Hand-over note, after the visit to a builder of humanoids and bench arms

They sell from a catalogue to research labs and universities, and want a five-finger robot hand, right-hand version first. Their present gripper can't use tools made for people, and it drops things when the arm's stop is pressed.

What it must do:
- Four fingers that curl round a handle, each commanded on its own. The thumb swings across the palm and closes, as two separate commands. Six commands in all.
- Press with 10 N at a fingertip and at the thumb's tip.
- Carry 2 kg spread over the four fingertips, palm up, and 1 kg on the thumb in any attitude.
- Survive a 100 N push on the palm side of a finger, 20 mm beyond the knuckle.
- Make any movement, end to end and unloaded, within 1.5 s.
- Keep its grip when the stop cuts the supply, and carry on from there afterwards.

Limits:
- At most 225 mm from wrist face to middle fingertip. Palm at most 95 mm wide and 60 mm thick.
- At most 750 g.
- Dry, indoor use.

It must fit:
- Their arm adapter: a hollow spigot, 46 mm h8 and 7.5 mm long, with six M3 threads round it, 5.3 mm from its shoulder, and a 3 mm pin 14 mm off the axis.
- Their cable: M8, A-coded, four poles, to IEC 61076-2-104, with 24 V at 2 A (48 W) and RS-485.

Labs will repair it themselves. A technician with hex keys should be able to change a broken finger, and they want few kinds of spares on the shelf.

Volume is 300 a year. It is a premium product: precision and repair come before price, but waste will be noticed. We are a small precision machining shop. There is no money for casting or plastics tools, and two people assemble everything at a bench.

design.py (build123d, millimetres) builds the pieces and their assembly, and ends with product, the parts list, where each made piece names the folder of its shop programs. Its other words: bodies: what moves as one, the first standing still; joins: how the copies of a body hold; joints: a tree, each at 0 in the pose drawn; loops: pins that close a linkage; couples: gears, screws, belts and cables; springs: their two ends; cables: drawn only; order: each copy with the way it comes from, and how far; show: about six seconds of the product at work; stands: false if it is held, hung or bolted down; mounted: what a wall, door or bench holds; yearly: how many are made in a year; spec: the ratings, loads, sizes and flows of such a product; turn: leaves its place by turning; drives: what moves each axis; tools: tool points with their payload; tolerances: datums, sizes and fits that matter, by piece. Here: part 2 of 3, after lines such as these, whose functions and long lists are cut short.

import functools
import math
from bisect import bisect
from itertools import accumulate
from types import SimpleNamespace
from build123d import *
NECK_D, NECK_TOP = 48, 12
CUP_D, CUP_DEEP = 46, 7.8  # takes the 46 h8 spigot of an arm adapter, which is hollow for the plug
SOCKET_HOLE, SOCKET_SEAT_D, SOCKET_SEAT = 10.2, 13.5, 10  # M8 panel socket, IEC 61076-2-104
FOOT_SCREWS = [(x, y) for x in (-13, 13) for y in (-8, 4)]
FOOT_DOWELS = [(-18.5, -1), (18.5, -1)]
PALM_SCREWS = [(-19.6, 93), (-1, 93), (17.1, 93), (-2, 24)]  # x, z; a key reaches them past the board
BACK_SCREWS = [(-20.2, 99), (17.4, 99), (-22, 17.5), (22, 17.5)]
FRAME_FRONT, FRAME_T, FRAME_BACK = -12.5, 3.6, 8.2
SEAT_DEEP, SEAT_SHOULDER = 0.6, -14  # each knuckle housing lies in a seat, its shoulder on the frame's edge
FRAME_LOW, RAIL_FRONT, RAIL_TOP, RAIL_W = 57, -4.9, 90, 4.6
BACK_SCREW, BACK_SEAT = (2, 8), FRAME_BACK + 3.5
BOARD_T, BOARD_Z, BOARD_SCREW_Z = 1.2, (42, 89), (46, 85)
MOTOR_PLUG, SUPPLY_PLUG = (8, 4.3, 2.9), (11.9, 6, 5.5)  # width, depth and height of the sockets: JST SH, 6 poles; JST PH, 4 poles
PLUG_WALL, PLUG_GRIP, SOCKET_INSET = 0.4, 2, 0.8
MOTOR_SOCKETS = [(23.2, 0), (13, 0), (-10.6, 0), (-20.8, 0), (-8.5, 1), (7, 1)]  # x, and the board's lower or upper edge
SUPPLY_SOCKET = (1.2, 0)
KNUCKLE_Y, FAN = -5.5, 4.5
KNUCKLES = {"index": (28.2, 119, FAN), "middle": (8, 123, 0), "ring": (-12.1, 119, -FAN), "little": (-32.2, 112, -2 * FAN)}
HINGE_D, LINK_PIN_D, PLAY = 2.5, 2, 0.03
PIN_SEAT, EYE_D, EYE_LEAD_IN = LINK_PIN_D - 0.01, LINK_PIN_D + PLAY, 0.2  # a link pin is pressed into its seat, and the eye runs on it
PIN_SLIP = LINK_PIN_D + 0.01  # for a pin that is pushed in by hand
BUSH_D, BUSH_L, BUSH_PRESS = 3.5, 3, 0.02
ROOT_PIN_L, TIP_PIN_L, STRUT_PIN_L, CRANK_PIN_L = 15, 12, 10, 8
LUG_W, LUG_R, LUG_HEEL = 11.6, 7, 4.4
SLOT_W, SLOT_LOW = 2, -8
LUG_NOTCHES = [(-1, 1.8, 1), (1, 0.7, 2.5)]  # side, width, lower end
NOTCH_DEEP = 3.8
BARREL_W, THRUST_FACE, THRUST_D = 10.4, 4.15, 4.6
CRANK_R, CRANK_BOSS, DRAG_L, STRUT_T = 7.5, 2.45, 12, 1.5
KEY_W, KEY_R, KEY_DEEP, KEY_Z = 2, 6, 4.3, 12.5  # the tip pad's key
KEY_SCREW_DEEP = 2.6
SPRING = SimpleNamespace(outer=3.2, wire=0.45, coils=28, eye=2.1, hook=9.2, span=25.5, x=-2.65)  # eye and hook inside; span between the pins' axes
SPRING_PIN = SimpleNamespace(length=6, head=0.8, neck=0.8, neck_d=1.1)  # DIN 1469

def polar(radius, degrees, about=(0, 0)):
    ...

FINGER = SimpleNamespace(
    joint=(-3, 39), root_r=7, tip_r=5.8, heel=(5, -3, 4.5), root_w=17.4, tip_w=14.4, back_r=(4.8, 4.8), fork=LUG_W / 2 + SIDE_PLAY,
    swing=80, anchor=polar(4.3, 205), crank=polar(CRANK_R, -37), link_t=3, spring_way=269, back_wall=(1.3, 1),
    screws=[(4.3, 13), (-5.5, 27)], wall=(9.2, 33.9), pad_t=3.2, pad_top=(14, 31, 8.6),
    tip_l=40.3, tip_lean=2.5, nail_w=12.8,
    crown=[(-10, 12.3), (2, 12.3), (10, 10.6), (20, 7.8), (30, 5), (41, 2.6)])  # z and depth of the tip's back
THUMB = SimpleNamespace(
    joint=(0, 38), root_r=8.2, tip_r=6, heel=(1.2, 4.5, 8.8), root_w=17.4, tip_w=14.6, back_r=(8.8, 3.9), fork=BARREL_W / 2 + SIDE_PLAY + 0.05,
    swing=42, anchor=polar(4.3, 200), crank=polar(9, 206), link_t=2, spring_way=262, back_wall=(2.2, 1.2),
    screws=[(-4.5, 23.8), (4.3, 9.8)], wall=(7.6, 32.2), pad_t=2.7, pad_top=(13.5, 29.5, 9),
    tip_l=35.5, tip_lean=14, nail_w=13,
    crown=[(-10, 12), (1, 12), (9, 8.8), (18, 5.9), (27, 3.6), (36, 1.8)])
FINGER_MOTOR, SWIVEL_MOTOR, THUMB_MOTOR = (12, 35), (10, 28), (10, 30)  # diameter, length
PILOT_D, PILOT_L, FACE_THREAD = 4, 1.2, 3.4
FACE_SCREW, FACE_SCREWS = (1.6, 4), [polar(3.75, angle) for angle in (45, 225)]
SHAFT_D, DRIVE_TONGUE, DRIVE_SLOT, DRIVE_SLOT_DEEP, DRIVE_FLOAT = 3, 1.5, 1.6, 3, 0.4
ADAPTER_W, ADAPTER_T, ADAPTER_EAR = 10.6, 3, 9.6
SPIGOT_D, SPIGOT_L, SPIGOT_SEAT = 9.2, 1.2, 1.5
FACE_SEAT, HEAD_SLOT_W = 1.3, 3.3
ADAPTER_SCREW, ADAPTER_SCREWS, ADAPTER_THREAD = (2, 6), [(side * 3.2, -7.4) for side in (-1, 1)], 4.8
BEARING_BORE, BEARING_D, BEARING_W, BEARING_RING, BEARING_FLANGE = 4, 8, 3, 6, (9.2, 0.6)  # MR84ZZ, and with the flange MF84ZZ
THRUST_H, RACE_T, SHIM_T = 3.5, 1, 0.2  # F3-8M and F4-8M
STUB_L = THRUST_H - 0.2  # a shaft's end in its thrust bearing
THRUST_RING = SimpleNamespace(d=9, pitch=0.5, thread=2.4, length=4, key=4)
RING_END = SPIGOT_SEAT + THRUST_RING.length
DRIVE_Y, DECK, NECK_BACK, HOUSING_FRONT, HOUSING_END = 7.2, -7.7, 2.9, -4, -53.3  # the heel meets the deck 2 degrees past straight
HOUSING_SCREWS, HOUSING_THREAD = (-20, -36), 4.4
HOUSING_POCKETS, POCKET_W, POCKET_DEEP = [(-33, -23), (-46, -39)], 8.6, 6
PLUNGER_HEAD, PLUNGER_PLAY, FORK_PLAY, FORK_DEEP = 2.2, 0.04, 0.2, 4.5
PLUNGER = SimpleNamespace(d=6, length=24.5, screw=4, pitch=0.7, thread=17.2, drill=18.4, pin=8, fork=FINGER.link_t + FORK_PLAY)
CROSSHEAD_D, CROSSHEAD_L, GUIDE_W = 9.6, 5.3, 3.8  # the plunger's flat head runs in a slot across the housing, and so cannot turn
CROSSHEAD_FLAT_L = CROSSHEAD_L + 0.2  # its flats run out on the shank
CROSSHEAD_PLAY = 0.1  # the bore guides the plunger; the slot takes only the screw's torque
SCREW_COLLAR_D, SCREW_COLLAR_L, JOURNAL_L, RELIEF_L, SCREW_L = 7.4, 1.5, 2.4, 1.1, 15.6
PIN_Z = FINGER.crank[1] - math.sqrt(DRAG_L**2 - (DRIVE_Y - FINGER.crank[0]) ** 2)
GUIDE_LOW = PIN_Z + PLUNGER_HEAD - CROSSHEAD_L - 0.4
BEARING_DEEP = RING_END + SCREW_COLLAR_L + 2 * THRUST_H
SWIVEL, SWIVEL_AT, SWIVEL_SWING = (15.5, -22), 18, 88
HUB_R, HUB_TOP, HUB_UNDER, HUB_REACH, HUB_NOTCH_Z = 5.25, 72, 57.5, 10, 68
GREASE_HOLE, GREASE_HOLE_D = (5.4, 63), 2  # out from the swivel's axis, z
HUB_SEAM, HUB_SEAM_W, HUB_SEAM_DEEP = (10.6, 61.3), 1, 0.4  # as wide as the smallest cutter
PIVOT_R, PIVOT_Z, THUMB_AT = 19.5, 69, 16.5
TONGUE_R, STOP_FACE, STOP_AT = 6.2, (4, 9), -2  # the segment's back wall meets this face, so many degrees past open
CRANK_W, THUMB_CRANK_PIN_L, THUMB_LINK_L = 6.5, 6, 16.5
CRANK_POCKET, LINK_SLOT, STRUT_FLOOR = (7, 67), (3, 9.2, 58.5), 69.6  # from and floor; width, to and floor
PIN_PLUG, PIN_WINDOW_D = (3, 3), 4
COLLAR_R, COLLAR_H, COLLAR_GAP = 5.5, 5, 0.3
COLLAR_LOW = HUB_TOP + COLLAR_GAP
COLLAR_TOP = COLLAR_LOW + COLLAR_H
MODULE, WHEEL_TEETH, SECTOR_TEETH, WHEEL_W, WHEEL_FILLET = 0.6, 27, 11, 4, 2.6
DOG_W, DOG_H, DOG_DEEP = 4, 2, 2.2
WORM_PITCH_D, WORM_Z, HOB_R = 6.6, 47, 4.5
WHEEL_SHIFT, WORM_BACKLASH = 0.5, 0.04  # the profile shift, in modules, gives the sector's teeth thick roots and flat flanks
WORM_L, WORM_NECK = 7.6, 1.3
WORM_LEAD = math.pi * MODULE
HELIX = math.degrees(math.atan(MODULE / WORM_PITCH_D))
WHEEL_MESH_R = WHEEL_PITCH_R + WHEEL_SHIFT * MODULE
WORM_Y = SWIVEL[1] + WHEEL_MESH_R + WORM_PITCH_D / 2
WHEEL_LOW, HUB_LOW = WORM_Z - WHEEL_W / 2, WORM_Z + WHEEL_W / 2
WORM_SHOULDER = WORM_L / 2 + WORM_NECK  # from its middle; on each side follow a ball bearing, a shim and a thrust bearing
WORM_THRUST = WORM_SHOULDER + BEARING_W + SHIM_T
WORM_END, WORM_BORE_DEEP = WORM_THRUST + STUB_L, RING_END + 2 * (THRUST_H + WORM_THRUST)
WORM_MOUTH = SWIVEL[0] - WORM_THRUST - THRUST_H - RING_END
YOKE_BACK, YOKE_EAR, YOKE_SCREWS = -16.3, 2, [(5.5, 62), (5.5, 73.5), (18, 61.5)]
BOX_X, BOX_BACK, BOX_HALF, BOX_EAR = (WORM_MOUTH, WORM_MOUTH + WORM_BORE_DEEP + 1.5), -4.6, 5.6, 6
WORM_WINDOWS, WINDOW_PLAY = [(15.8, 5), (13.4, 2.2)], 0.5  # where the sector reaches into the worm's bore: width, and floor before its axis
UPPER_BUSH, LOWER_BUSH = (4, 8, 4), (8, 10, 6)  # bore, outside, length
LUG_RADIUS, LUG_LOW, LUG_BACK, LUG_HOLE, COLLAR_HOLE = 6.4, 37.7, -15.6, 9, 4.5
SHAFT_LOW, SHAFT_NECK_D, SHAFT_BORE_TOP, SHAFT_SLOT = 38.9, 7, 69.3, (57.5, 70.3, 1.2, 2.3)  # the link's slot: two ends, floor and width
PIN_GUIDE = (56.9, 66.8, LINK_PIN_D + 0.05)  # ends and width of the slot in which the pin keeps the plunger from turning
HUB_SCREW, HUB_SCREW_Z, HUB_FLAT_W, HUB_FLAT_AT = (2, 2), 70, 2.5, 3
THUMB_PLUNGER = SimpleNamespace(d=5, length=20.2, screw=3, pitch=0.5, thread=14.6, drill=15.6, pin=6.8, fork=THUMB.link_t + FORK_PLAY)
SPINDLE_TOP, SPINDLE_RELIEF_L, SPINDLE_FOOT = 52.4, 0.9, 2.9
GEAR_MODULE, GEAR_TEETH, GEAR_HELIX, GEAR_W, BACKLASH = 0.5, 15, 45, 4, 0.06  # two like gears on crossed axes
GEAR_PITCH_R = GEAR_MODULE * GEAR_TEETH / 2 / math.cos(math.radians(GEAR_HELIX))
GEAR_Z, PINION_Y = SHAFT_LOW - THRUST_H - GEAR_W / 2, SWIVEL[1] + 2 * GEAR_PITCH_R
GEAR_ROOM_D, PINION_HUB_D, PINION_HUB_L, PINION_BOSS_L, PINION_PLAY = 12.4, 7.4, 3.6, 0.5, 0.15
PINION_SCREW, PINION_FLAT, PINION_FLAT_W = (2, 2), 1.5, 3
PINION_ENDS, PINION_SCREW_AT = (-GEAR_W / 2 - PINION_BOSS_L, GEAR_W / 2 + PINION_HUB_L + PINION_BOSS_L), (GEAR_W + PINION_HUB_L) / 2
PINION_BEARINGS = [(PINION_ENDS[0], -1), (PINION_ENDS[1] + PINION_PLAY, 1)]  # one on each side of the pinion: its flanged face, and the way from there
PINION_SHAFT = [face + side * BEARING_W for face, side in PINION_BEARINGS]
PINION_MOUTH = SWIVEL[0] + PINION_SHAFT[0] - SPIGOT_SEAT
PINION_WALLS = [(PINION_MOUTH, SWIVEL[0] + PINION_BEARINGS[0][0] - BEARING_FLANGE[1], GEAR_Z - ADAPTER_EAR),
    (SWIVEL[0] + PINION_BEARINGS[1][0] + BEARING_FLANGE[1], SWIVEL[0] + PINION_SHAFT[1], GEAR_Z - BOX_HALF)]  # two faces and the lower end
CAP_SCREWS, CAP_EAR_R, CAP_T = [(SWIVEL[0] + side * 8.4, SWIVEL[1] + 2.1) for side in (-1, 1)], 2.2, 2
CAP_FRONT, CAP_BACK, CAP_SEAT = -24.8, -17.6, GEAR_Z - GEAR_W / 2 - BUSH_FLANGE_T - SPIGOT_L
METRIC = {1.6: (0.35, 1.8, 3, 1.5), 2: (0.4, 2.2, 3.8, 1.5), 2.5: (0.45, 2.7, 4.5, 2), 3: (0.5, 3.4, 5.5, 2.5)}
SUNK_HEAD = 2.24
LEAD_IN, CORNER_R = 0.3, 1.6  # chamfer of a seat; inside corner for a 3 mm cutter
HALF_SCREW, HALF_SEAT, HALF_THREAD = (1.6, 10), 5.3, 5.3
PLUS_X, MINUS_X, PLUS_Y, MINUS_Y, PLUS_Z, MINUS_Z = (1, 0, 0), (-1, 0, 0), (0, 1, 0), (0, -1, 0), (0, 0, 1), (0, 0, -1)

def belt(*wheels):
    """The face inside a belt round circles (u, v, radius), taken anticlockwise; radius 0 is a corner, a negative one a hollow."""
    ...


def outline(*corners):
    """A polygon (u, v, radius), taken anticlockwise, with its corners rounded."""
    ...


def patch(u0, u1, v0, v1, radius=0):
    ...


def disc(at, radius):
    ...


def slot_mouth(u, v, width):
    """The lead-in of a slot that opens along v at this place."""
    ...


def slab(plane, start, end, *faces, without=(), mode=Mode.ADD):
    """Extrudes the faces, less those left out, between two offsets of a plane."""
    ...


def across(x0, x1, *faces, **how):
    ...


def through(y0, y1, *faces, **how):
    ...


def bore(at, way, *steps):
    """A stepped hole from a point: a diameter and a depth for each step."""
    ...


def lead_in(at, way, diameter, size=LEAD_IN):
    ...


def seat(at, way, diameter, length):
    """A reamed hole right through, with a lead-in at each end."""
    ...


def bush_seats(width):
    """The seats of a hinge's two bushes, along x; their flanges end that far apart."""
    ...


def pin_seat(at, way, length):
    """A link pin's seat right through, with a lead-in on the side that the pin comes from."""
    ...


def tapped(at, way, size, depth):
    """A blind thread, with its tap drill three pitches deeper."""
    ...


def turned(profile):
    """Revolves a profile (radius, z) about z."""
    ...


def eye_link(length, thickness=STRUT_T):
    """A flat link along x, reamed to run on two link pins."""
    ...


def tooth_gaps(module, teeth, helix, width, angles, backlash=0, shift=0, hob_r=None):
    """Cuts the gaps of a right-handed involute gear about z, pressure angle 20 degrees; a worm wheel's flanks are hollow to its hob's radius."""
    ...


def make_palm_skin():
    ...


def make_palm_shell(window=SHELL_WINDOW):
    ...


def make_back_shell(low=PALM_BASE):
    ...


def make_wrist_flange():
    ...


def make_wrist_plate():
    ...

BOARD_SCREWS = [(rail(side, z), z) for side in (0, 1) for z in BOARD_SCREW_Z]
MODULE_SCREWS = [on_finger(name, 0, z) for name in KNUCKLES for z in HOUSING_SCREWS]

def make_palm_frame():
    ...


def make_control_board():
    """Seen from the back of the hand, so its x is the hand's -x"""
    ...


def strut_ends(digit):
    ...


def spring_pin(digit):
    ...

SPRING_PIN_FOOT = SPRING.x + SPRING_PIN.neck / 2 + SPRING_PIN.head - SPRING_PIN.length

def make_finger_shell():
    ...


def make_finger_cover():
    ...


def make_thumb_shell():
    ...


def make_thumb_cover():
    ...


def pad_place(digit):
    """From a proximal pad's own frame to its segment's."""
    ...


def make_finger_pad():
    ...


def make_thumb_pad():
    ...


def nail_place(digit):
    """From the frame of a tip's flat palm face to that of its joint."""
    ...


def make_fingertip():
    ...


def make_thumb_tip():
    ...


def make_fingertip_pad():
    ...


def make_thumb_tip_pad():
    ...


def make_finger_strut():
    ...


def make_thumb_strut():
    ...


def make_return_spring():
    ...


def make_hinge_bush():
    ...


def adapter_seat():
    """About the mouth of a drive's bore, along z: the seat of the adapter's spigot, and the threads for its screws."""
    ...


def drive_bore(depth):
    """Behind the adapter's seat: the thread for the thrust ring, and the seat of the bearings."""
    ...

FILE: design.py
def make_knuckle_housing():
    half, back = LUG_W / 2, DRIVE_Y + LUG_W / 2
    body = outline((HOUSING_FRONT, HOUSING_END, 0), (back, HOUSING_END, 0), (back, DECK, 1), (NECK_BACK, DECK, CORNER_R), (NECK_BACK, 0, 0),
        (-LUG_R, 0, 0), (-LUG_R, SEAT_SHOULDER, 0), (HOUSING_FRONT, SEAT_SHOULDER, 0))
    with BuildPart() as housing:
        across(-half, half, body, disc((0, 0), LUG_R) - patch(NECK_BACK, LUG_R, -LUG_R, 0))
        across(-half, half, outline((NECK_BACK, DECK + CORNER_R, 0), (10, DECK + CORNER_R, 0), (10, 9, 0), (-1.8, 9, 0),
            (NECK_BACK, LUG_HEEL - 1, 3)), mode=Mode.SUBTRACT)
        across(-half, half, belt((DRIVE_Y, GUIDE_LOW, GUIDE_W / 2), (DRIVE_Y, DECK, GUIDE_W / 2)), slot_mouth(DRIVE_Y, DECK, GUIDE_W),
            mode=Mode.SUBTRACT)
        through(-LUG_R, 0, belt((0, SLOT_LOW + SLOT_W / 2, SLOT_W / 2), (0, 10, SLOT_W / 2)), mode=Mode.SUBTRACT)
        for side, width, low in LUG_NOTCHES:
            through(-LUG_R, NOTCH_DEEP - LUG_R, patch(*sorted((side * (half - width), side * (half + 2))), low, 10, SLOT_W / 2), mode=Mode.SUBTRACT)
        bush_seats(LUG_W)
        pin_seat((half, *FINGER.anchor), MINUS_X, LUG_W)
        with Locations((0, DRIVE_Y, HOUSING_END)):
            drive_bore(BEARING_DEEP)
            bore((0, 0, 0), PLUS_Z, (PLUNGER.d, DECK + CORNER_R - HOUSING_END))
            lead_in((0, 0, BEARING_DEEP), PLUS_Z, PLUNGER.d, EYE_LEAD_IN)
        for z in HOUSING_SCREWS:
            tapped((0, HOUSING_FRONT, z), PLUS_Y, 2.5, HOUSING_THREAD)
        through(HOUSING_FRONT, HOUSING_FRONT + POCKET_DEEP, *(patch(-POCKET_W / 2, POCKET_W / 2, *ends, CORNER_R) for ends in HOUSING_POCKETS),
            mode=Mode.SUBTRACT)
    return housing.part


def make_drag_link():
    return eye_link(DRAG_L, FINGER.link_t)


def plunger_profile(size):
    r, top = (size.d - PLUNGER_PLAY) / 2, size.length
    head = [(r, top - CROSSHEAD_L), (CROSSHEAD_D / 2, top - CROSSHEAD_L)] if size is PLUNGER else []
    end_r = head[-1][0] if head else r
    return [(0, 0), (r - LEAD_IN, 0), (r, LEAD_IN), *head, (end_r, top - LEAD_IN), (end_r - LEAD_IN, top), (0, top)]


def forked_plunger(size, pin_hole):
    profile, top = plunger_profile(size), size.length
    with BuildPart() as plunger:
        turned(profile)
        bore((0, 0, 0), PLUS_Z, (size.screw, size.thread), (size.screw - size.pitch, size.drill))
        through(-size.d, size.d, patch(-size.fork / 2, size.fork / 2, top - FORK_DEEP, top), slot_mouth(0, top, size.fork), mode=Mode.SUBTRACT)
        bore((-size.d, 0, top - PLUNGER_HEAD), PLUS_X, (pin_hole, 2 * size.d))
        for side in (-1, 1):
            lead_in((side * profile[-3][0], 0, top - PLUNGER_HEAD), (-side, 0, 0), pin_hole)
    return plunger.part


def make_plunger():
    flank, top = (GUIDE_W - CROSSHEAD_PLAY) / 2, PLUNGER.length
    with BuildPart() as plunger:
        add(forked_plunger(PLUNGER, PIN_SEAT))
        for side in (-1, 1):
            through(side * flank, side * CROSSHEAD_D, patch(-CROSSHEAD_D, CROSSHEAD_D, top - CROSSHEAD_FLAT_L, top), mode=Mode.SUBTRACT)
    return plunger.part


def screw_profile(size, start, relief, top):
    """From the thrust bearing's shoulder up: its journal, a relief and the thread."""
    r, neck, low = size.screw / 2, size.screw / 2 - 0.7 * size.pitch, start + JOURNAL_L
    return [(r, start), (r, low), (neck, low), (neck, low + relief), (r, low + relief), (r, top - r / 4), (0.75 * r, top), (0, top)]


def stub(end, inward):
    """The chamfered end of a journal."""
    r = BEARING_BORE / 2
    return [(0, end), (r - LEAD_IN, end), (r, end + inward * LEAD_IN)][::inward]


SCREW_TOP = SCREW_COLLAR_L + THRUST_H + SCREW_L
SCREW_PROFILE = [*stub(-STUB_L, 1), (BEARING_BORE / 2, 0), (SCREW_COLLAR_D / 2, 0), (SCREW_COLLAR_D / 2, SCREW_COLLAR_L),
    *screw_profile(PLUNGER, SCREW_COLLAR_L, RELIEF_L, SCREW_TOP)]


def drive_slot(end):
    """Across a shaft's lower end, for the tongue of its motor."""
    through(-BEARING_BORE, BEARING_BORE, patch(-DRIVE_SLOT / 2, DRIVE_SLOT / 2, end, end + DRIVE_SLOT_DEEP), slot_mouth(0, end, DRIVE_SLOT),
        mode=Mode.SUBTRACT)


def make_lead_screw():
    """Its collar stands on z = 0, between two thrust bearings."""
    with BuildPart() as screw:
        turned(SCREW_PROFILE)
        drive_slot(-STUB_L)
    return screw.part


RING_R, RING_NOSE_R = THRUST_RING.d / 2, BEARING_D / 2 - 0.05
RING_PROFILE = [(0, 0), (RING_R - LEAD_IN, 0), (RING_R, LEAD_IN), (RING_R, THRUST_RING.thread - LEAD_IN), (RING_R - LEAD_IN, THRUST_RING.thread),
    (RING_NOSE_R, THRUST_RING.thread), (RING_NOSE_R, THRUST_RING.length - EYE_LEAD_IN), (RING_NOSE_R - EYE_LEAD_IN, THRUST_RING.length),
    (0, THRUST_RING.length)]


def make_thrust_ring():
    """Its nose backs the thrust bearing; the motor's shaft passes through its hexagon."""
    with BuildPart() as ring:
        turned(RING_PROFILE)
        key_socket(THRUST_RING.length, THRUST_RING.key, THRUST_RING.length)
    return ring.part


def motor_seat():
    """About a motor's face, along z: the seat of its pilot, and the holes for its two screws."""
    bore((0, 0, 0), PLUS_Z, (PILOT_D, ADAPTER_T + SPIGOT_L))
    lead_in((0, 0, 0), PLUS_Z, PILOT_D)
    for at in FACE_SCREWS:
        bore((*at, 0), PLUS_Z, (METRIC[FACE_SCREW[0]][1], FACE_SEAT))


def spigot(diameter, low):
    r, top = (diameter - 0.02) / 2, low + SPIGOT_L
    return [(0, low), (r, low), (r, top - LEAD_IN), (r - LEAD_IN, top), (0, top)]


def make_motor_adapter():
    """It centres and clocks a motor, and carries nothing else."""
    half = ADAPTER_W / 2
    with BuildPart() as adapter:
        slab(Plane.XY, 0, ADAPTER_T, patch(-half, half, -ADAPTER_EAR, half, 2), without=[disc(at, METRIC[2][1] / 2) for at in ADAPTER_SCREWS])
        turned(spigot(SPIGOT_D, ADAPTER_T))
        slab(Plane.XY, FACE_SEAT, ADAPTER_T + SPIGOT_L, belt(*((*at, HEAD_SLOT_W / 2) for at in FACE_SCREWS)), mode=Mode.SUBTRACT)
        motor_seat()
    return adapter.part


# ================ Thumb swivel and base ================

def along_x(x, y, z):
    """The place of a shaft that lies across the palm; its own x points to the front, and its y down."""
    return Location(Plane((x, y, z), x_dir=MINUS_Y, z_dir=PLUS_X))


def on_hub(point, turn=0):
    """Where a point of the open thumb lies: out from the swivel's axis, and z."""
    down, out = polar(math.hypot(*point), math.degrees(math.atan2(point[1], point[0])) + THUMB_AT + turn)
    return PIVOT_R + out, PIVOT_Z - down


THUMB_CRANK = on_hub(THUMB.crank)
THUMB_PIN_Z = THUMB_CRANK[1] - math.sqrt(THUMB_LINK_L**2 - THUMB_CRANK[0] ** 2)
PIN_WINDOW = (SWIVEL[0] + ((YOKE_BACK + FRAME_FRONT) / 2 - SWIVEL[1]) * math.tan(math.radians(SWIVEL_AT)), THUMB_PIN_Z)
LUG_TOP, UPPER_BUSH_Z, WALL_LOW = WHEEL_LOW - WINDOW_PLAY, HUB_TOP + COLLAR_GAP / 2, PINION_WALLS[0][2]
UPPER_SEAT = UPPER_BUSH_Z + UPPER_BUSH[2] - COLLAR_LOW
WORM_BORE, PINION_BORE = along_x(WORM_MOUTH, WORM_Y, WORM_Z), along_x(PINION_MOUTH, PINION_Y, GEAR_Z) * Rot(0, 0, 180)


def lug_outline(back):
    """The yoke's lower lug, with an ear for each of the cap's screws."""
    left, right = CAP_SCREWS
    return belt((*SWIVEL, LUG_RADIUS), (*right, CAP_EAR_R), (right[0] + CAP_EAR_R, back, 0), (left[0] - CAP_EAR_R, back, 0), (*left, CAP_EAR_R))


def make_swivel_yoke():
    (x, y), box_low, box_top = SWIVEL, WORM_Z - BOX_HALF, WORM_Z + BOX_HALF
    with BuildPart() as yoke:
        through(YOKE_BACK, FRAME_FRONT, outline((YOKE_EAR, WORM_Z, 0), (x + COLLAR_R, WORM_Z, 0), (x + COLLAR_R, COLLAR_TOP, 0),
            (YOKE_EAR, COLLAR_TOP, 3)))
        through(YOKE_BACK, BOX_BACK, outline((BOX_X[0], box_low, 0), (BOX_X[1], box_low, 0), (BOX_X[1], box_top, 0), (BOX_EAR, box_top, CORNER_R),
            (BOX_EAR, FRAME_LOW, 0), (BOX_X[0], FRAME_LOW, 0)))  # the ear's top lies against the frame's edge
        slab(Plane.XY, COLLAR_LOW, COLLAR_TOP, disc(SWIVEL, COLLAR_R), patch(x - COLLAR_R, x + COLLAR_R, y, FRAME_FRONT))
        slab(Plane.XY, LUG_LOW, LUG_TOP, lug_outline(LUG_BACK))
        slab(Plane.XY, CAP_SEAT, LUG_LOW, lug_outline(CAP_BACK), without=[patch(0, 40, -40, CAP_FRONT)])
        for start, end, low in PINION_WALLS:
            across(start, end, patch(CAP_BACK, BOX_BACK, low, box_low))
        across(BOX_X[0], PINION_MOUTH, patch(CAP_BACK, BOX_BACK, LUG_LOW, box_low), mode=Mode.SUBTRACT)
        for width, floor in WORM_WINDOWS:
            through(WORM_Y - floor, YOKE_BACK, patch(x - width / 2, x + width / 2, LUG_TOP, HUB_LOW + WINDOW_PLAY, CORNER_R), mode=Mode.SUBTRACT)
        bore((x, y, WALL_LOW), PLUS_Z, (GEAR_ROOM_D, LUG_LOW - WALL_LOW), (LOWER_BUSH[1], LUG_LOW + LOWER_BUSH[2] - WALL_LOW),
            (LUG_HOLE, LUG_TOP - WALL_LOW))
        bore((x, y, COLLAR_LOW), PLUS_Z, (UPPER_BUSH[1], UPPER_SEAT), (UPPER_BUSH[1] - 0.2, UPPER_SEAT + 0.5), (COLLAR_HOLE, COLLAR_H))
        lead_in((x, y, LUG_LOW), PLUS_Z, LOWER_BUSH[1])
        lead_in((x, y, COLLAR_LOW), PLUS_Z, UPPER_BUSH[1], EYE_LEAD_IN)
        for at in CAP_SCREWS:
            tapped((*at, CAP_SEAT), PLUS_Z, ADAPTER_SCREW[0], ADAPTER_THREAD)
        with Locations(WORM_BORE):
            drive_bore(WORM_BORE_DEEP)
            bore((0, 0, 0), PLUS_Z, (BEARING_BORE, BOX_X[1] - BOX_X[0]))
        with Locations(PINION_BORE):
            adapter_seat()
            bore((0, 0, 0), PLUS_Z, (BEARING_D, PINION_WALLS[1][1] - PINION_MOUTH))
        through(YOKE_BACK, FRAME_FRONT, belt((x, THUMB_PIN_Z, PIN_WINDOW_D / 2), (*PIN_WINDOW, PIN_WINDOW_D / 2)),
            *(disc(at, 1.25) for at in YOKE_SCREWS), mode=Mode.SUBTRACT)
    return yoke.part


def make_spindle_cap():
    """About the swivel's axis, on its seat. It carries the foot of the spindle, and with it the whole thumb's weight."""
    with BuildPart() as cap:
        slab(Plane.XY, -CAP_T, 0, disc((0, 0), 20))
        turned(spigot(GEAR_ROOM_D, 0))
        slab(Plane.XY, -CAP_T, SPIGOT_L, lug_outline(CAP_BACK - 0.1).moved(Pos(-SWIVEL[0], -SWIVEL[1])),
            without=[patch(-20, 20, -20, CAP_FRONT - SWIVEL[1])], mode=Mode.INTERSECT)
        seat((0, 0, -CAP_T), PLUS_Z, BUSH_D, CAP_T + SPIGOT_L)
        for x, y in CAP_SCREWS:
            bore((x - SWIVEL[0], y - SWIVEL[1], -CAP_T), PLUS_Z, (METRIC[2][1], CAP_T))
    return cap.part


JOURNAL_R, NECK_R, STUB_R, STUB_TOP = (LOWER_BUSH[0] - PLAY) / 2, (SHAFT_NECK_D - 0.02) / 2, (UPPER_BUSH[0] - PLAY) / 2, COLLAR_TOP - 0.4
SHAFT_PROFILE = [(0, SHAFT_LOW), (JOURNAL_R, SHAFT_LOW), (JOURNAL_R, WHEEL_LOW), (NECK_R, WHEEL_LOW), (NECK_R, HUB_TOP - LEAD_IN),
    (NECK_R - LEAD_IN, HUB_TOP), (STUB_R, HUB_TOP), (STUB_R, STUB_TOP - LEAD_IN), (STUB_R - LEAD_IN, STUB_TOP), (0, STUB_TOP)]


def make_swivel_shaft():
    """x points out along the thumb. The thumb's plunger slides in its bore and its pin in the guide; the link leaves by the slot."""
    low, high, floor, width = SHAFT_SLOT
    with BuildPart() as shaft:
        turned(SHAFT_PROFILE)
        bore((0, 0, SHAFT_LOW), PLUS_Z, (THUMB_PLUNGER.d, SHAFT_BORE_TOP - SHAFT_LOW))
        lead_in((0, 0, SHAFT_LOW), PLUS_Z, THUMB_PLUNGER.d)
        across(floor, JOURNAL_R, belt((0, low, width / 2), (0, high, width / 2)), mode=Mode.SUBTRACT)
        across(-JOURNAL_R, -HUB_FLAT_AT, patch(-4, 4, HUB_SCREW_Z - HUB_FLAT_W / 2, HUB_SCREW_Z + HUB_FLAT_W / 2), mode=Mode.SUBTRACT)
        through(-JOURNAL_R, JOURNAL_R, belt(*((0, z, PIN_GUIDE[2] / 2) for z in PIN_GUIDE[:2])), mode=Mode.SUBTRACT)
    return shaft.part


WORM_TIP_R, WORM_ROOT_R = WORM_PITCH_D / 2 + MODULE, WORM_PITCH_D / 2 - 1.25 * MODULE
WORM_GAP = WORM_LEAD / 2 + WORM_BACKLASH - 2.5 * MODULE * math.tan(math.radians(20))
WORM_HALF = [(WORM_TIP_R, WORM_L / 2), (WORM_ROOT_R - 0.05, WORM_L / 2), (WORM_ROOT_R - 0.05, WORM_SHOULDER), (BEARING_BORE / 2, WORM_SHOULDER),
    *stub(WORM_END, -1)]


def make_worm():
    """About its middle, where a gap faces the sector."""
    flare = WORM_GAP / 2 + (WORM_TIP_R + 0.1 - WORM_ROOT_R) * math.tan(math.radians(20))
    gap = Plane.XZ * outline((WORM_ROOT_R, -WORM_GAP / 2, 0), (WORM_TIP_R + 0.1, -flare, 0), (WORM_TIP_R + 0.1, flare, 0),
        (WORM_ROOT_R, WORM_GAP / 2, 0))
    one_turn = Solid.sweep(gap, Wire([Edge.make_helix(WORM_LEAD, WORM_LEAD, WORM_PITCH_D / 2)]), is_frenet=True)
    with BuildPart() as worm:
        turned([(r, -z) for r, z in WORM_HALF[::-1]] + WORM_HALF)
        for k in range(-3, 3):
            add(one_turn.moved(Pos(0, 0, k * WORM_LEAD)), mode=Mode.SUBTRACT)
        drive_slot(-WORM_END)
    return worm.part


# From gap to gap, so that a tooth points at the worm; two teeth are spare beyond each end of the swing
SECTOR_GAPS = [90 + SWIVEL_AT + (k - 3.5) * 360 / WHEEL_TEETH for k in range(SECTOR_TEETH + 1)]

def make_worm_sector(hobbed=True):
    """About the middle of its teeth, with x out along the thumb; the dog on its hub drives the thumb's base."""
    ends, half, dog = (SECTOR_GAPS[0], SECTOR_GAPS[-1]), WHEEL_W / 2, (DOG_W + BUSH_PRESS) / 2
    rim = [polar(WHEEL_MESH_R + MODULE, angle) for angle in (ends[0], sum(ends) / 2, ends[1])]
    with BuildPart() as sector:
        slab(Plane.XY, -half, half, disc((0, 0), HUB_R),
            Face(Wire([Edge.make_line((0, 0), rim[0]), Edge.make_three_point_arc(*rim), Edge.make_line(rim[-1], (0, 0))])))
        roots = [polar(HUB_R, angle) for angle in ends]
        fillet([e for e in sector.edges().filter_by(Axis.Z) if any(math.dist(at, (e.center().X, e.center().Y)) < 0.01 for at in roots)], WHEEL_FILLET)
        slab(Plane.XY, half, half + DOG_H, disc((0, 0), HUB_R), without=[patch(-10, 10, dog, 10), patch(-10, 10, -10, -dog)])
        bore((0, 0, -half), PLUS_Z, (SHAFT_NECK_D, WHEEL_W + DOG_H))
        lead_in((0, 0, -half), PLUS_Z, SHAFT_NECK_D, EYE_LEAD_IN)
        if hobbed:
            tooth_gaps(MODULE, WHEEL_TEETH, HELIX, WHEEL_W, SECTOR_GAPS, shift=WHEEL_SHIFT, hob_r=HOB_R)
    return sector.part


KNUCKLE_ON_HUB = along_x(PIVOT_R, 0, PIVOT_Z)


def make_thumb_base():
    """About the swivel's axis, with x out along the thumb: the barrel, and the tongue that the thumb hinges on."""
    notch, top = HUB_REACH + CORNER_R, PIVOT_Z + TONGUE_R
    stop = [(*on_hub((y, THUMB.wall[0]), STOP_AT), 0) for y in STOP_FACE[::-1]]
    with BuildPart() as base:
        slab(Plane.XY, HUB_LOW, HUB_TOP, disc((0, 0), HUB_R))
        through(-HUB_R, HUB_R, belt((0, HUB_UNDER, 0), (HUB_SEAM[0], HUB_UNDER, 0), *stop, (PIVOT_R, PIVOT_Z, TONGUE_R),
            (notch, HUB_NOTCH_Z, -CORNER_R), (HUB_REACH, HUB_TOP, 0), (0, HUB_TOP, 0)))
        bore((0, 0, HUB_LOW), PLUS_Z, (SHAFT_NECK_D, HUB_TOP - HUB_LOW))
        across(-HUB_R, HUB_R, patch(-DOG_W / 2, DOG_W / 2, HUB_LOW, HUB_LOW + DOG_DEEP),
            outline((-DOG_W / 2 - LEAD_IN, HUB_LOW, 0), (DOG_W / 2 + LEAD_IN, HUB_LOW, 0), (0, HUB_LOW + DOG_W / 2 + LEAD_IN, 0)), mode=Mode.SUBTRACT)
        lead_in((0, 0, HUB_LOW), PLUS_Z, SHAFT_NECK_D)
        width, reach, floor = LINK_SLOT
        slab(Plane.XY, floor, top, belt((0, 0, width / 2), (reach, 0, width / 2)), mode=Mode.SUBTRACT)
        slab(Plane.XY, CRANK_POCKET[1], top, patch(CRANK_POCKET[0], notch + CORNER_R, -CRANK_W / 2 - 0.3, CRANK_W / 2 + 0.3, CORNER_R),
            mode=Mode.SUBTRACT)
        slab(Plane.XY, STRUT_FLOOR, top, patch(notch, 2 * PIVOT_R, -SLOT_W / 2, SLOT_W / 2), mode=Mode.SUBTRACT)
        with Locations(KNUCKLE_ON_HUB):
            bush_seats(2 * HUB_R)
        x, z = on_hub(THUMB.anchor)
        pin_seat((x, -HUB_R, z), PLUS_Y, 2 * HUB_R)
        through(-HUB_R, HUB_R, disc(GREASE_HOLE, GREASE_HOLE_D / 2), mode=Mode.SUBTRACT)
        for side in (-1, 1):
            through(side * HUB_R, side * (HUB_R - HUB_SEAM_DEEP), belt((HUB_SEAM[0], HUB_UNDER - 1, HUB_SEAM_W / 2), (*HUB_SEAM, HUB_SEAM_W / 2)),
                mode=Mode.SUBTRACT)
        bore((0, 0, THUMB_PIN_Z), PLUS_Y, (PIN_PLUG[0], HUB_R + 1))
        bore((0, 0, HUB_SCREW_Z), MINUS_X, (HUB_SCREW[0], HUB_R + 1))
    return base.part


def make_thumb_link():
    return eye_link(THUMB_LINK_L, THUMB.link_t)


def make_thumb_plunger():
    return forked_plunger(THUMB_PLUNGER, PIN_SLIP)


GEAR_TIP_R, FOOT_END = GEAR_PITCH_R + GEAR_MODULE, -GEAR_W / 2 - SPINDLE_FOOT
SPINDLE_PROFILE = [(0, FOOT_END), (HINGE_D / 2 - LEAD_IN, FOOT_END), (HINGE_D / 2, FOOT_END + LEAD_IN), (HINGE_D / 2, -GEAR_W / 2),
    (GEAR_TIP_R, -GEAR_W / 2), (GEAR_TIP_R, GEAR_W / 2), *screw_profile(THUMB_PLUNGER, GEAR_W / 2, SPINDLE_RELIEF_L, SPINDLE_TOP - GEAR_Z)]
PINION_PROFILE = [(0, PINION_ENDS[0]), (BEARING_RING / 2, PINION_ENDS[0]), (BEARING_RING / 2, -GEAR_W / 2), (GEAR_TIP_R, -GEAR_W / 2),
    (GEAR_TIP_R, GEAR_W / 2), (PINION_HUB_D / 2, GEAR_W / 2), (PINION_HUB_D / 2, PINION_ENDS[1] - PINION_BOSS_L),
    (BEARING_RING / 2, PINION_ENDS[1] - PINION_BOSS_L), (BEARING_RING / 2, PINION_ENDS[1]), (0, PINION_ENDS[1])]
PINION_SHAFT_PROFILE = stub(PINION_SHAFT[0], 1) + stub(PINION_SHAFT[1], -1)


def gear_teeth(first_gap):
    tooth_gaps(GEAR_MODULE, GEAR_TEETH, GEAR_HELIX, GEAR_W, [first_gap + 360 * k / GEAR_TEETH for k in range(GEAR_TEETH)], BACKLASH)


def make_thumb_spindle(hobbed=True):
    """About the middle of its gear; a tooth points at the pinion."""
    with BuildPart() as spindle:
        turned(SPINDLE_PROFILE)
        if hobbed:
            gear_teeth(90 + 180 / GEAR_TEETH)
    return spindle.part


def make_thumb_pinion(hobbed=True):
    """Its set screw points down, where a key reaches it, and a gap at the spindle; its bosses touch the bearings' inner rings only."""
    with BuildPart() as pinion:
        turned(PINION_PROFILE)
        seat((0, 0, PINION_ENDS[0]), PLUS_Z, BEARING_BORE, PINION_ENDS[1] - PINION_ENDS[0])
        bore((0, 0, PINION_SCREW_AT), PLUS_X, (PINION_SCREW[0], 5))
        if hobbed:
            gear_teeth(-90)
    return pinion.part


def make_pinion_shaft():
    with BuildPart() as shaft:
        turned(PINION_SHAFT_PROFILE)
        drive_slot(PINION_SHAFT[0])
        across(PINION_FLAT, BEARING_BORE, patch(-3, 3, PINION_SCREW_AT - PINION_FLAT_W / 2, PINION_SCREW_AT + PINION_FLAT_W / 2), mode=Mode.SUBTRACT)
    return shaft.part


# ================ Bought parts ================

def key_socket(top, key, depth):
    slab(Plane.XY, top - depth, top, outline(*((*polar(key / math.sqrt(3), 60 * k), 0) for k in range(6))), mode=Mode.SUBTRACT)


def make_cap_screw(size, length):
    _, _, head, key = METRIC[size]
    with BuildPart() as screw:
        turned([(0, -length), (0.38 * size, -length), (size / 2, 0.12 * size - length), (size / 2, 0), (head / 2, 0), (head / 2, 0.9 * size),
            (head / 2 - 0.1 * size, size), (0, size)])
        key_socket(size, key, 0.55 * size)
    return screw.part


def make_sunk_screw(size, length):
    with BuildPart() as screw:
        turned([(0, -length), (0.4 * size, -length), (size / 2, 0.1 * size - length), (size / 2, (1 - SUNK_HEAD) * size / 2),
            (SUNK_HEAD * size / 2, 0), (0, 0)])
        key_socket(0, METRIC[size][3] - 0.5, 0.45 * size)
    return screw.part


def make_set_screw(size, length):
    with BuildPart() as screw:
        turned([(0, -length), (0.38 * size, -length), (size / 2, 0.12 * size - length), (size / 2, 0), (0, 0)])
        key_socket(0, size / 2, 0.39 * length)
    return screw.part


def make_dowel(diameter, length):
    r, lead = diameter / 2, diameter / 10
    with BuildPart() as dowel:
        turned([(0, 0), (r - lead, 0), (r, lead), (r, length - lead), (r - lead, length), (0, length)])
    return dowel.part


def make_spring_pin():
    r, neck_r, top = LINK_PIN_D / 2, SPRING_PIN.neck_d / 2, SPRING_PIN.length
    high, low = top - SPRING_PIN.head, top - SPRING_PIN.head - SPRING_PIN.neck
    with BuildPart() as pin:
        turned([(0, 0), (r - 0.2, 0), (r, 0.2), (r, low), (neck_r, low), (neck_r, high), (r, high), (r, top), (0, top)])
    return pin.part


def make_ring(inside, outside, low, high):
    with BuildPart() as ring:
        slab(Plane.XY, low, high, disc((0, 0), outside / 2), without=[disc((0, 0), inside / 2)])
    return ring.part


def make_thrust_seat(size):
    """The standing race of a thrust bearing, with the ball cage."""
    return make_ring(size + 0.2, BEARING_D - 0.02, -THRUST_H, -RACE_T - 0.05)


def make_thrust_washer(size):
    return make_ring(size, BEARING_D - 0.2, -RACE_T, 0)


def make_flanged_ring():
    """The outer ring of a flanged ball bearing, its flange on z = 0."""
    inside, (flange, thick) = BEARING_RING / 2 + 0.1, BEARING_FLANGE
    with BuildPart() as ring:
        turned([(inside, 0), (flange / 2, 0), (flange / 2, thick), (BEARING_D / 2, thick), (BEARING_D / 2, BEARING_W), (inside, BEARING_W)])
    return ring.part


def make_gear_motor(diameter, length):
    """Its face on z = 0, with a pilot and two threads; gearbox, motor and encoder follow one another."""
    r = diameter / 2
    with BuildPart() as case:
        turned([(0, -length), (r - 0.4, -length), (r, 0.4 - length), (r, -0.46 * length), (r - 0.2, -0.45 * length), (r, -0.44 * length), (r, 0),
            (PILOT_D / 2 - 0.01, 0), (PILOT_D / 2 - 0.01, PILOT_L), (SHAFT_D / 2 + PLAY, PILOT_L), (SHAFT_D / 2 + PLAY, -2), (0, -2)])
        for at in FACE_SCREWS:
            bore((*at, 0), MINUS_Z, (FACE_SCREW[0], FACE_THREAD))
    return case.part


def make_motor_shaft(reach):
    """The slotted end that it drives stands so far from the motor's face."""
    root, end = reach - DRIVE_FLOAT, reach + DRIVE_SLOT_DEEP - DRIVE_FLOAT
    with BuildPart() as shaft:
        turned([(0, -1.9), (SHAFT_D / 2, -1.9), (SHAFT_D / 2, end), (0, end)])
        for side in (-1, 1):
            across(side * DRIVE_TONGUE / 2, side * SHAFT_D, patch(-2, 2, root, end), mode=Mode.SUBTRACT)
    return shaft.part


SOCKET = SimpleNamespace(thread=10, face=8, tail=7, flange=(13, 2), nut=(12, 2.5), mate=8, core=5.4, cups=3)
SOCKET_POLES = [polar(1.75, 45 + 90 * k) for k in range(4)]


def make_socket():
    """Its flange's seat on z = 0; the plug comes from +z."""
    s = SOCKET
    with BuildPart() as socket:
        turned([(0, -s.tail), (s.thread / 2, -s.tail), (s.thread / 2, -s.flange[1]), (s.flange[0] / 2, -s.flange[1]), (s.flange[0] / 2, 0),
            (s.thread / 2, 0), (s.thread / 2, s.face - 0.4), (s.thread / 2 - 0.4, s.face),
            (s.mate / 2, s.face), (s.mate / 2, 1), (s.core / 2, 1), (s.core / 2, s.face - 0.5), (0, s.face - 0.5)])
        for at in SOCKET_POLES:
            slab(Plane.XY, -s.tail - s.cups, -s.tail, disc(at, 0.7))
            bore((*at, 1), PLUS_Z, (1, s.face))
    return socket.part


def make_socket_nut():
    with BuildPart() as nut:
        with BuildSketch():
            RegularPolygon(SOCKET.nut[0] / 2, 6, major_radius=False)
            Circle(SOCKET.thread / 2, mode=Mode.SUBTRACT)
        extrude(amount=SOCKET.nut[1])
    return nut.part


def plug_nose(width, height, grip=0):
    """A plug's section; the cut corner is its key."""
    x, top = width / 2 - PLUG_WALL + grip, height - PLUG_WALL
    return outline((-x, PLUG_WALL, 0), (x, PLUG_WALL, 0), (x, top - 0.6, 0), (x - 0.6, top, 0), (-x, top, 0))


def make_board_socket(width, depth, height):
    """It stands on z = 0, its mouth at y = 0."""
    with BuildPart() as socket:
        through(0, depth, patch(-width / 2, width / 2, 0, height))
        through(0, depth - 1, plug_nose(width, height), mode=Mode.SUBTRACT)
    return socket.part


def make_plug(width, depth, height):
    with BuildPart() as plug:
        through(0, depth - 1.1, plug_nose(width, height, 0.02))
        through(-PLUG_GRIP, 0, patch(-width / 2, width / 2, 0.2, height - 0.2, 0.4))
    return plug.part


# ================ Places ================

def aimed(at, way):
    """A place whose z points that way."""
    return Location(Plane(at, z_dir=way))


def crosswise(at, length):
    """A pin or bush of that length, centred across a joint."""
    return aimed((-length / 2, *at), PLUS_X)


def link_place(start, end, thickness=STRUT_T):
    return Location(Plane((-thickness / 2, *start), x_dir=(0, end[0] - start[0], end[1] - start[1]), z_dir=PLUS_X))


def spring_place(digit):
    end = polar(SPRING_PIN.neck_d / 2 + SPRING.wire, digit.spring_way, spring_pin(digit))
    return Location(Plane((SPRING.x, *end), x_dir=PLUS_X, z_dir=(0, *polar(-1, digit.spring_way))))


def plunger_place(size):
    """From the place of its pin."""
    return Pos(0, 0, PLUNGER_HEAD - size.length)


FINGERS = [Pos(x, KNUCKLE_Y, z) * Rot(0, fan, 0) for x, z, fan in KNUCKLES.values()]
HUB = Pos(*SWIVEL) * Rot(0, 0, -SWIVEL_AT)
BASE = HUB * KNUCKLE_ON_HUB
THUMB_PLACE = BASE * Rot(THUMB_AT, 0, 0)
THUMB_PIN = HUB * Pos(0, 0, THUMB_PIN_Z) * Rot(0, 0, -90)  # x points across the thumb, y out along it
DIGITS = [(place, FINGER) for place in FINGERS] + [(THUMB_PLACE, THUMB)]
TIPS = [place * Pos(0, *digit.joint) for place, digit in DIGITS]
NAILS = [tip * nail_place(digit) for tip, (_, digit) in zip(TIPS, DIGITS)]
SPRINGS = [place * spring_place(digit) for place, digit in DIGITS]
FLAT_DOWN, TURNED_OVER = Rot(0, 0, 90), Rot(180, 0, 0)
WORM, PINION, SPINDLE = along_x(SWIVEL[0], WORM_Y, WORM_Z), along_x(SWIVEL[0], PINION_Y, GEAR_Z) * FLAT_DOWN, Pos(*SWIVEL, GEAR_Z)
BORES = [place * Pos(0, DRIVE_Y, HOUSING_END) for place in FINGERS] + [WORM_BORE, PINION_BORE]  # the mouth of each drive's bore
MOTORS = [mouth * Pos(0, 0, -ADAPTER_T) for mouth in BORES]
THRUSTS = [mouth * Pos(0, 0, RING_END + THRUST_H) for mouth in BORES[:5]]
THRUSTS += [place * Pos(0, 0, apart) * TURNED_OVER for place, apart in zip(THRUSTS, 4 * [SCREW_COLLAR_L] + [2 * WORM_THRUST])]
SPINDLE_THRUST = SPINDLE * Pos(0, 0, GEAR_W / 2) * TURNED_OVER
WORM_SEATS = [end * Pos(0, 0, WORM_SHOULDER) for end in (WORM * TURNED_OVER, WORM)]
PINION_SEATS = [PINION * aimed((0, 0, face), (0, 0, side)) for face, side in PINION_BEARINGS]
HINGES = [(f, LUG_W / 2) for f in FINGERS] + [(BASE, HUB_R)] + [(tip, THRUST_FACE) for tip in TIPS]  # with the reach of their bushes
BOARD = Location(Plane((0, FRAME_BACK, 0), x_dir=MINUS_X, z_dir=PLUS_Y))
ON_BOARD = [Pos(-x, BOARD_Z[edge], BOARD_T) * Rot(0, 0, 180 * edge) * Pos(0, SOCKET_INSET) for x, edge in MOTOR_SOCKETS + [SUPPLY_SOCKET]]
*MOTOR_PLUGS, SUPPLY = [BOARD * place for place in ON_BOARD]

if __name__ == "__main__":
    bush, link_pin = make_hinge_bush(), make_dowel(LINK_PIN_D, STRUT_PIN_L)
    half_screw, palm_screw = make_cap_screw(*HALF_SCREW), make_cap_screw(*BACK_SCREW)
    pad_screw, adapter_screw = make_set_screw(2.5, 4), make_cap_screw(*ADAPTER_SCREW)
    motor_shaft, inner_ring = make_motor_shaft(ADAPTER_T + RING_END + THRUST_H - STUB_L), make_ring(BEARING_BORE, BEARING_RING, 0, BEARING_W)

    def copies(piece, places):
        return [place * piece for place in places]

    assembly = Compound(children=[
        Pos() * make_wrist_flange(),  # Wrist flange-1
        Pos(0, 0, NECK_TOP) * make_wrist_plate(),  # Wrist plate-1
        Pos() * make_palm_frame(),  # Palm frame-1
        Pos() * make_palm_shell(),  # Palm shell-1
        Pos() * make_palm_skin(),  # Palm skin-1
        Pos() * make_back_shell(),  # Back shell-1
        BOARD * make_control_board(),  # Control board-1
        *copies(make_board_socket(*MOTOR_PLUG), MOTOR_PLUGS),  # Motor socket
        *copies(make_plug(*MOTOR_PLUG), MOTOR_PLUGS),  # Motor plug
        SUPPLY * make_board_socket(*SUPPLY_PLUG),  # Supply socket-1
        SUPPLY * make_plug(*SUPPLY_PLUG),  # Supply plug-1
        aimed((0, 0, SOCKET_SEAT), MINUS_Z) * make_socket(),  # Wrist socket-1
        aimed((0, 0, CUP_DEEP), MINUS_Z) * make_socket_nut(),  # Wrist socket nut-1
        *copies(make_knuckle_housing(), FINGERS),  # Knuckle housing
        *copies(make_finger_shell(), FINGERS),  # Finger shell
        *copies(make_finger_cover(), FINGERS),  # Finger cover
        *copies(make_finger_pad(), [f * pad_place(FINGER) for f in FINGERS]),  # Finger pad
        *copies(make_fingertip(), TIPS[:4]),  # Fingertip
        *copies(make_fingertip_pad(), NAILS[:4]),  # Fingertip pad
        *copies(make_finger_strut(), [f * link_place(*strut_ends(FINGER)) for f in FINGERS]),  # Finger strut
        *copies(make_drag_link(), [f * link_place((DRIVE_Y, PIN_Z), FINGER.crank, FINGER.link_t) for f in FINGERS]),  # Drag link
        *copies(make_plunger(), [f * Pos(0, DRIVE_Y, PIN_Z) * plunger_place(PLUNGER) for f in FINGERS]),  # Plunger
        *copies(make_lead_screw(), THRUSTS[:4]),  # Lead screw
        *copies(make_thrust_ring(), [mouth * Pos(0, 0, SPIGOT_SEAT) for mouth in BORES[:5]]),  # Thrust ring
        *copies(make_motor_adapter(), MOTORS),  # Motor adapter
        *copies(make_gear_motor(*FINGER_MOTOR), MOTORS[:4]),  # Finger motor
        *copies(motor_shaft, MOTORS[:4]),  # Finger motor shaft
        MOTORS[4] * make_gear_motor(*SWIVEL_MOTOR),  # Swivel motor-1
        MOTORS[4] * motor_shaft,  # Swivel motor shaft-1
        MOTORS[5] * make_gear_motor(*THUMB_MOTOR),  # Thumb motor-1
        MOTORS[5] * FLAT_DOWN * make_motor_shaft(ADAPTER_T + SPIGOT_SEAT),  # Thumb motor shaft-1
        *copies(make_thrust_seat(BEARING_BORE), THRUSTS),  # Thrust bearing seat
        *copies(make_thrust_washer(BEARING_BORE), THRUSTS),  # Thrust bearing washer
        SPINDLE_THRUST * make_thrust_seat(THUMB_PLUNGER.screw),  # Spindle thrust bearing seat-1
        SPINDLE_THRUST * make_thrust_washer(THUMB_PLUNGER.screw),  # Spindle thrust bearing washer-1
        *copies(make_ring(BEARING_RING + 0.2, BEARING_D, 0, BEARING_W), WORM_SEATS),  # Bearing outer ring
        *copies(inner_ring, WORM_SEATS),  # Bearing inner ring
        *copies(make_ring(BEARING_BORE + 0.05, BEARING_RING, 0, SHIM_T), [place * Pos(0, 0, BEARING_W) for place in WORM_SEATS]),  # Worm shim
        *copies(make_flanged_ring(), PINION_SEATS),  # Pinion bearing outer ring
        *copies(inner_ring, PINION_SEATS),  # Pinion bearing inner ring
        PINION * aimed((PINION_FLAT + PINION_SCREW[1], 0, PINION_SCREW_AT), PLUS_X) * make_set_screw(*PINION_SCREW),  # Shaft set screw-1
        Pos() * make_swivel_yoke(),  # Swivel yoke-1
        WORM * make_worm(),  # Worm-1
        HUB * Pos(0, 0, WORM_Z) * make_worm_sector(),  # Worm sector-1
        HUB * make_swivel_shaft(),  # Swivel shaft-1
        Pos(*SWIVEL, UPPER_BUSH_Z) * make_ring(*UPPER_BUSH[:2], 0, UPPER_BUSH[2]),  # Upper swivel bush-1
        Pos(*SWIVEL, LUG_LOW) * make_ring(*LOWER_BUSH[:2], 0, LOWER_BUSH[2]),  # Lower swivel bush-1
        HUB * aimed((-HUB_FLAT_AT - HUB_SCREW[1], 0, HUB_SCREW_Z), MINUS_X) * make_set_screw(*HUB_SCREW),  # Swivel set screw-1
        HUB * make_thumb_base(),  # Thumb base-1
        THUMB_PLACE * make_thumb_shell(),  # Thumb shell-1
        THUMB_PLACE * make_thumb_cover(),  # Thumb cover-1
        THUMB_PLACE * pad_place(THUMB) * make_thumb_pad(),  # Thumb pad-1
        TIPS[4] * make_thumb_tip(),  # Thumb tip-1
        NAILS[4] * make_thumb_tip_pad(),  # Thumb tip pad-1
        THUMB_PLACE * link_place(*strut_ends(THUMB)) * make_thumb_strut(),  # Thumb strut-1
        THUMB_PIN * link_place((0, 0), (THUMB_CRANK[0], THUMB_CRANK[1] - THUMB_PIN_Z), THUMB.link_t) * make_thumb_link(),  # Thumb link-1
        THUMB_PIN * plunger_place(THUMB_PLUNGER) * make_thumb_plunger(),  # Thumb plunger-1
        SPINDLE * make_thumb_spindle(),  # Thumb spindle-1
        PINION * make_thumb_pinion(),  # Thumb pinion-1
        PINION * make_pinion_shaft(),  # Pinion shaft-1
        Pos(*SWIVEL, CAP_SEAT) * make_spindle_cap(),  # Spindle cap-1
        *copies(make_return_spring(), SPRINGS),  # Return spring
        *copies(make_spring_pin(), [p * aimed((SPRING_PIN_FOOT, *spring_pin(digit)), PLUS_X) for p, digit in DIGITS]),  # Spring pin
        *copies(bush, [p * aimed((s * (reach - BUSH_L), 0, 0), (s, 0, 0)) for p, reach in HINGES for s in (-1, 1)]),  # Hinge bush
        *copies(bush, [SPINDLE * Pos(0, 0, -GEAR_W / 2 - BUSH_L)]),  # Hinge bush
        *copies(make_dowel(HINGE_D, ROOT_PIN_L), [p * crosswise((0, 0), ROOT_PIN_L) for p, _ in DIGITS]),  # Knuckle pin
        *copies(make_dowel(HINGE_D, TIP_PIN_L), [p * crosswise((0, 0), TIP_PIN_L) for p in TIPS]),  # Tip pin
        *copies(link_pin, [p * crosswise(at, STRUT_PIN_L) for end in (0, 1) for p, digit in DIGITS for at in [strut_ends(digit)[end]]]),  # Link pin
        *copies(link_pin, [Pos(*at, CUP_DEEP + 1) for at in FOOT_DOWELS]),  # Link pin
        *copies(make_dowel(LINK_PIN_D, CRANK_PIN_L), [f * crosswise(FINGER.crank, CRANK_PIN_L) for f in FINGERS]),  # Crank pin
        *copies(make_dowel(LINK_PIN_D, PLUNGER.pin), [f * crosswise((DRIVE_Y, PIN_Z), PLUNGER.pin) for f in FINGERS]),  # Plunger pin
        THUMB_PLACE * crosswise(THUMB.crank, THUMB_CRANK_PIN_L) * make_dowel(LINK_PIN_D, THUMB_CRANK_PIN_L),  # Thumb crank pin-1
        THUMB_PIN * crosswise((0, 0), THUMB_PLUNGER.pin) * make_dowel(LINK_PIN_D, THUMB_PLUNGER.pin),  # Thumb plunger pin-1
        HUB * aimed((0, SHAFT_NECK_D / 2 + PIN_PLUG[1], THUMB_PIN_Z), PLUS_Y) * make_set_screw(*PIN_PLUG),  # Pin plug-1
        *copies(make_cap_screw(*FACE_SCREW), [motor * Pos(*at, FACE_SEAT) for motor in MOTORS for at in FACE_SCREWS]),  # Motor screw
        *copies(adapter_screw, [motor * aimed((*at, 0), MINUS_Z) for motor in MOTORS for at in ADAPTER_SCREWS]),  # Adapter screw
        *copies(adapter_screw, [aimed((*at, CAP_SEAT - CAP_T), MINUS_Z) for at in CAP_SCREWS]),  # Adapter screw
        *copies(half_screw, [p * aimed((HALF_SEAT, *at), PLUS_X) for p, digit in DIGITS for at in digit.screws]),  # Segment screw
        *copies(pad_screw, [nail * aimed((KEY_W / 2 - 0.2 + 4, KEY_SCREW_DEEP, KEY_Z), PLUS_X) for nail in NAILS]),  # Pad screw
        *copies(make_cap_screw(2.5, 6), [aimed((x, FRAME_FRONT, z), MINUS_Y) for x, z in MODULE_SCREWS]),  # Housing screw
        *copies(make_sunk_screw(2.5, 6), [aimed((x, FRAME_FRONT + FRAME_T - SEAT_DEEP, z), PLUS_Y) for x, z in YOKE_SCREWS]),  # Yoke screw
        *copies(palm_screw, [aimed((x, FRAME_FRONT + FRAME_T, z), PLUS_Y) for x, z in PALM_SCREWS]),  # Shell screw
        *copies(palm_screw, [aimed((x, BACK_SEAT, z), PLUS_Y) for x, z in BACK_SCREWS]),  # Shell screw
        *copies(make_cap_screw(2, 5), [aimed((x, FRAME_BACK + BOARD_T, z), PLUS_Y) for x, z in BOARD_SCREWS]),  # Board screw
        *copies(make_sunk_screw(3, 12), [aimed((*at, CUP_DEEP), MINUS_Z) for at in FOOT_SCREWS]),  # Flange screw
    ])


# ================ The product ================

def point(place, y=0, z=0, x=0):
    return [round(v, 4) for v in (place * Pos(x, y, z)).position]


def way(place, y=0, z=0, x=0):
    return [round(v, 6) for v in (place * Pos(x, y, z)).position - place.position]


def named(piece, *numbers):
    return [f"{piece}-{n}" for n in numbers]


def pair(piece, k):
    return named(piece, 2 * k - 1, 2 * k)


def hinge(name, on, moves, place, at=(0, 0), **more):
    return {"name": name, "type": "hinge", "on": on, "moves": moves, "at": point(place, *at), "axis": way(place, x=1), **more}


def spin(name, on, place):
    return {"name": name, "type": "hinge", "on": on, "moves": name, "at": point(place), "axis": way(place, z=1)}


def pin_loop(bodies, place, at):
    return {"between": bodies, "at": point(place, *at), "axis": way(place, x=1)}


def put(copies, come=None, travel=30):
    return {"put": [copies] if isinstance(copies, str) else copies, **({"from": list(come), "travel": travel} if come else {})}


def thread(male, d, pitch, start, end):
    return {"male": male, "d": d, "pitch": pitch, "from": list(start), "to": list(end)}


def made(name, material, finish, **more):
    return {name: {"folder": name.lower().replace(" ", "_"), "material": material, "finish": finish, **more}}


def bought(name, what, material, finish, grams, **more):
    return {name: {"bought": what, "material": material, "finish": finish, "grams": grams, **more}}


def thrust(k, kind="Thrust"):
    return [f"{kind} bearing seat-{k}", f"{kind} bearing washer-{k}"]


def bearing(k, kind="Bearing"):
    return [f"{kind} outer ring-{k}", f"{kind} inner ring-{k}"]


def rotor(k, shaft, worker):
    return [shaft, worker, *named("Thrust bearing washer", k, k + 5)]

def motor_group(k, name, motor, shaft):
    """A motor on its adapter."""
    up = way(BORES[k - 1], z=1)
    return {"group": f"{name} motor", "steps": [put([motor, shaft]), put(f"Motor adapter-{k}", up, 14), put(pair("Motor screw", k), up, 8)]}


def motor_steps(k, name):
    """The motor's tongue slides into its slot."""
    down = way(BORES[k - 1], z=-1)
    return [put(f"@{name} motor", down, 14), put(pair("Adapter screw", k), down, 8)]


def tip_steps(k, tip, pad, strut):
    right, left, down = way(TIPS[k - 1], x=1), way(TIPS[k - 1], x=-1), way(TIPS[k - 1], z=-1)
    bushes = pair("Hinge bush", k + 5)
    return [put(tip), put(bushes[0], left, 8), put(bushes[1], right, 8), put(pad, way(NAILS[k - 1], y=-1), 10), put(f"Pad screw-{k}", right, 8),
        put(strut, down, 10), put(f"Return spring-{k}", down, 10), put(f"Link pin-{k + 5}", right, 12)]


def shell_steps(k, shell):
    return [put(shell), put(f"Spring pin-{k}", way(TIPS[k - 1], x=1), 8)]


def closing_steps(k, name, crank_pin, cover, pad):
    """The shell goes on first and takes the spring; the pins then drop into it one by one, and the cover closes over them."""
    right, left = way(TIPS[k - 1], x=1), way(TIPS[k - 1], x=-1)
    return [put(f"@{name} tip", way(TIPS[k - 1], z=1), 20), put(f"Link pin-{k}", right, 12), put(f"@{name} shell", left, 10),
        *(put(pin, right, 18) for pin in (f"Knuckle pin-{k}", f"Tip pin-{k}", crank_pin)),
        put(cover, right, 12), put(pair("Segment screw", k), right, 14), put(pad, way(TIPS[k - 1], y=-1), 6)]
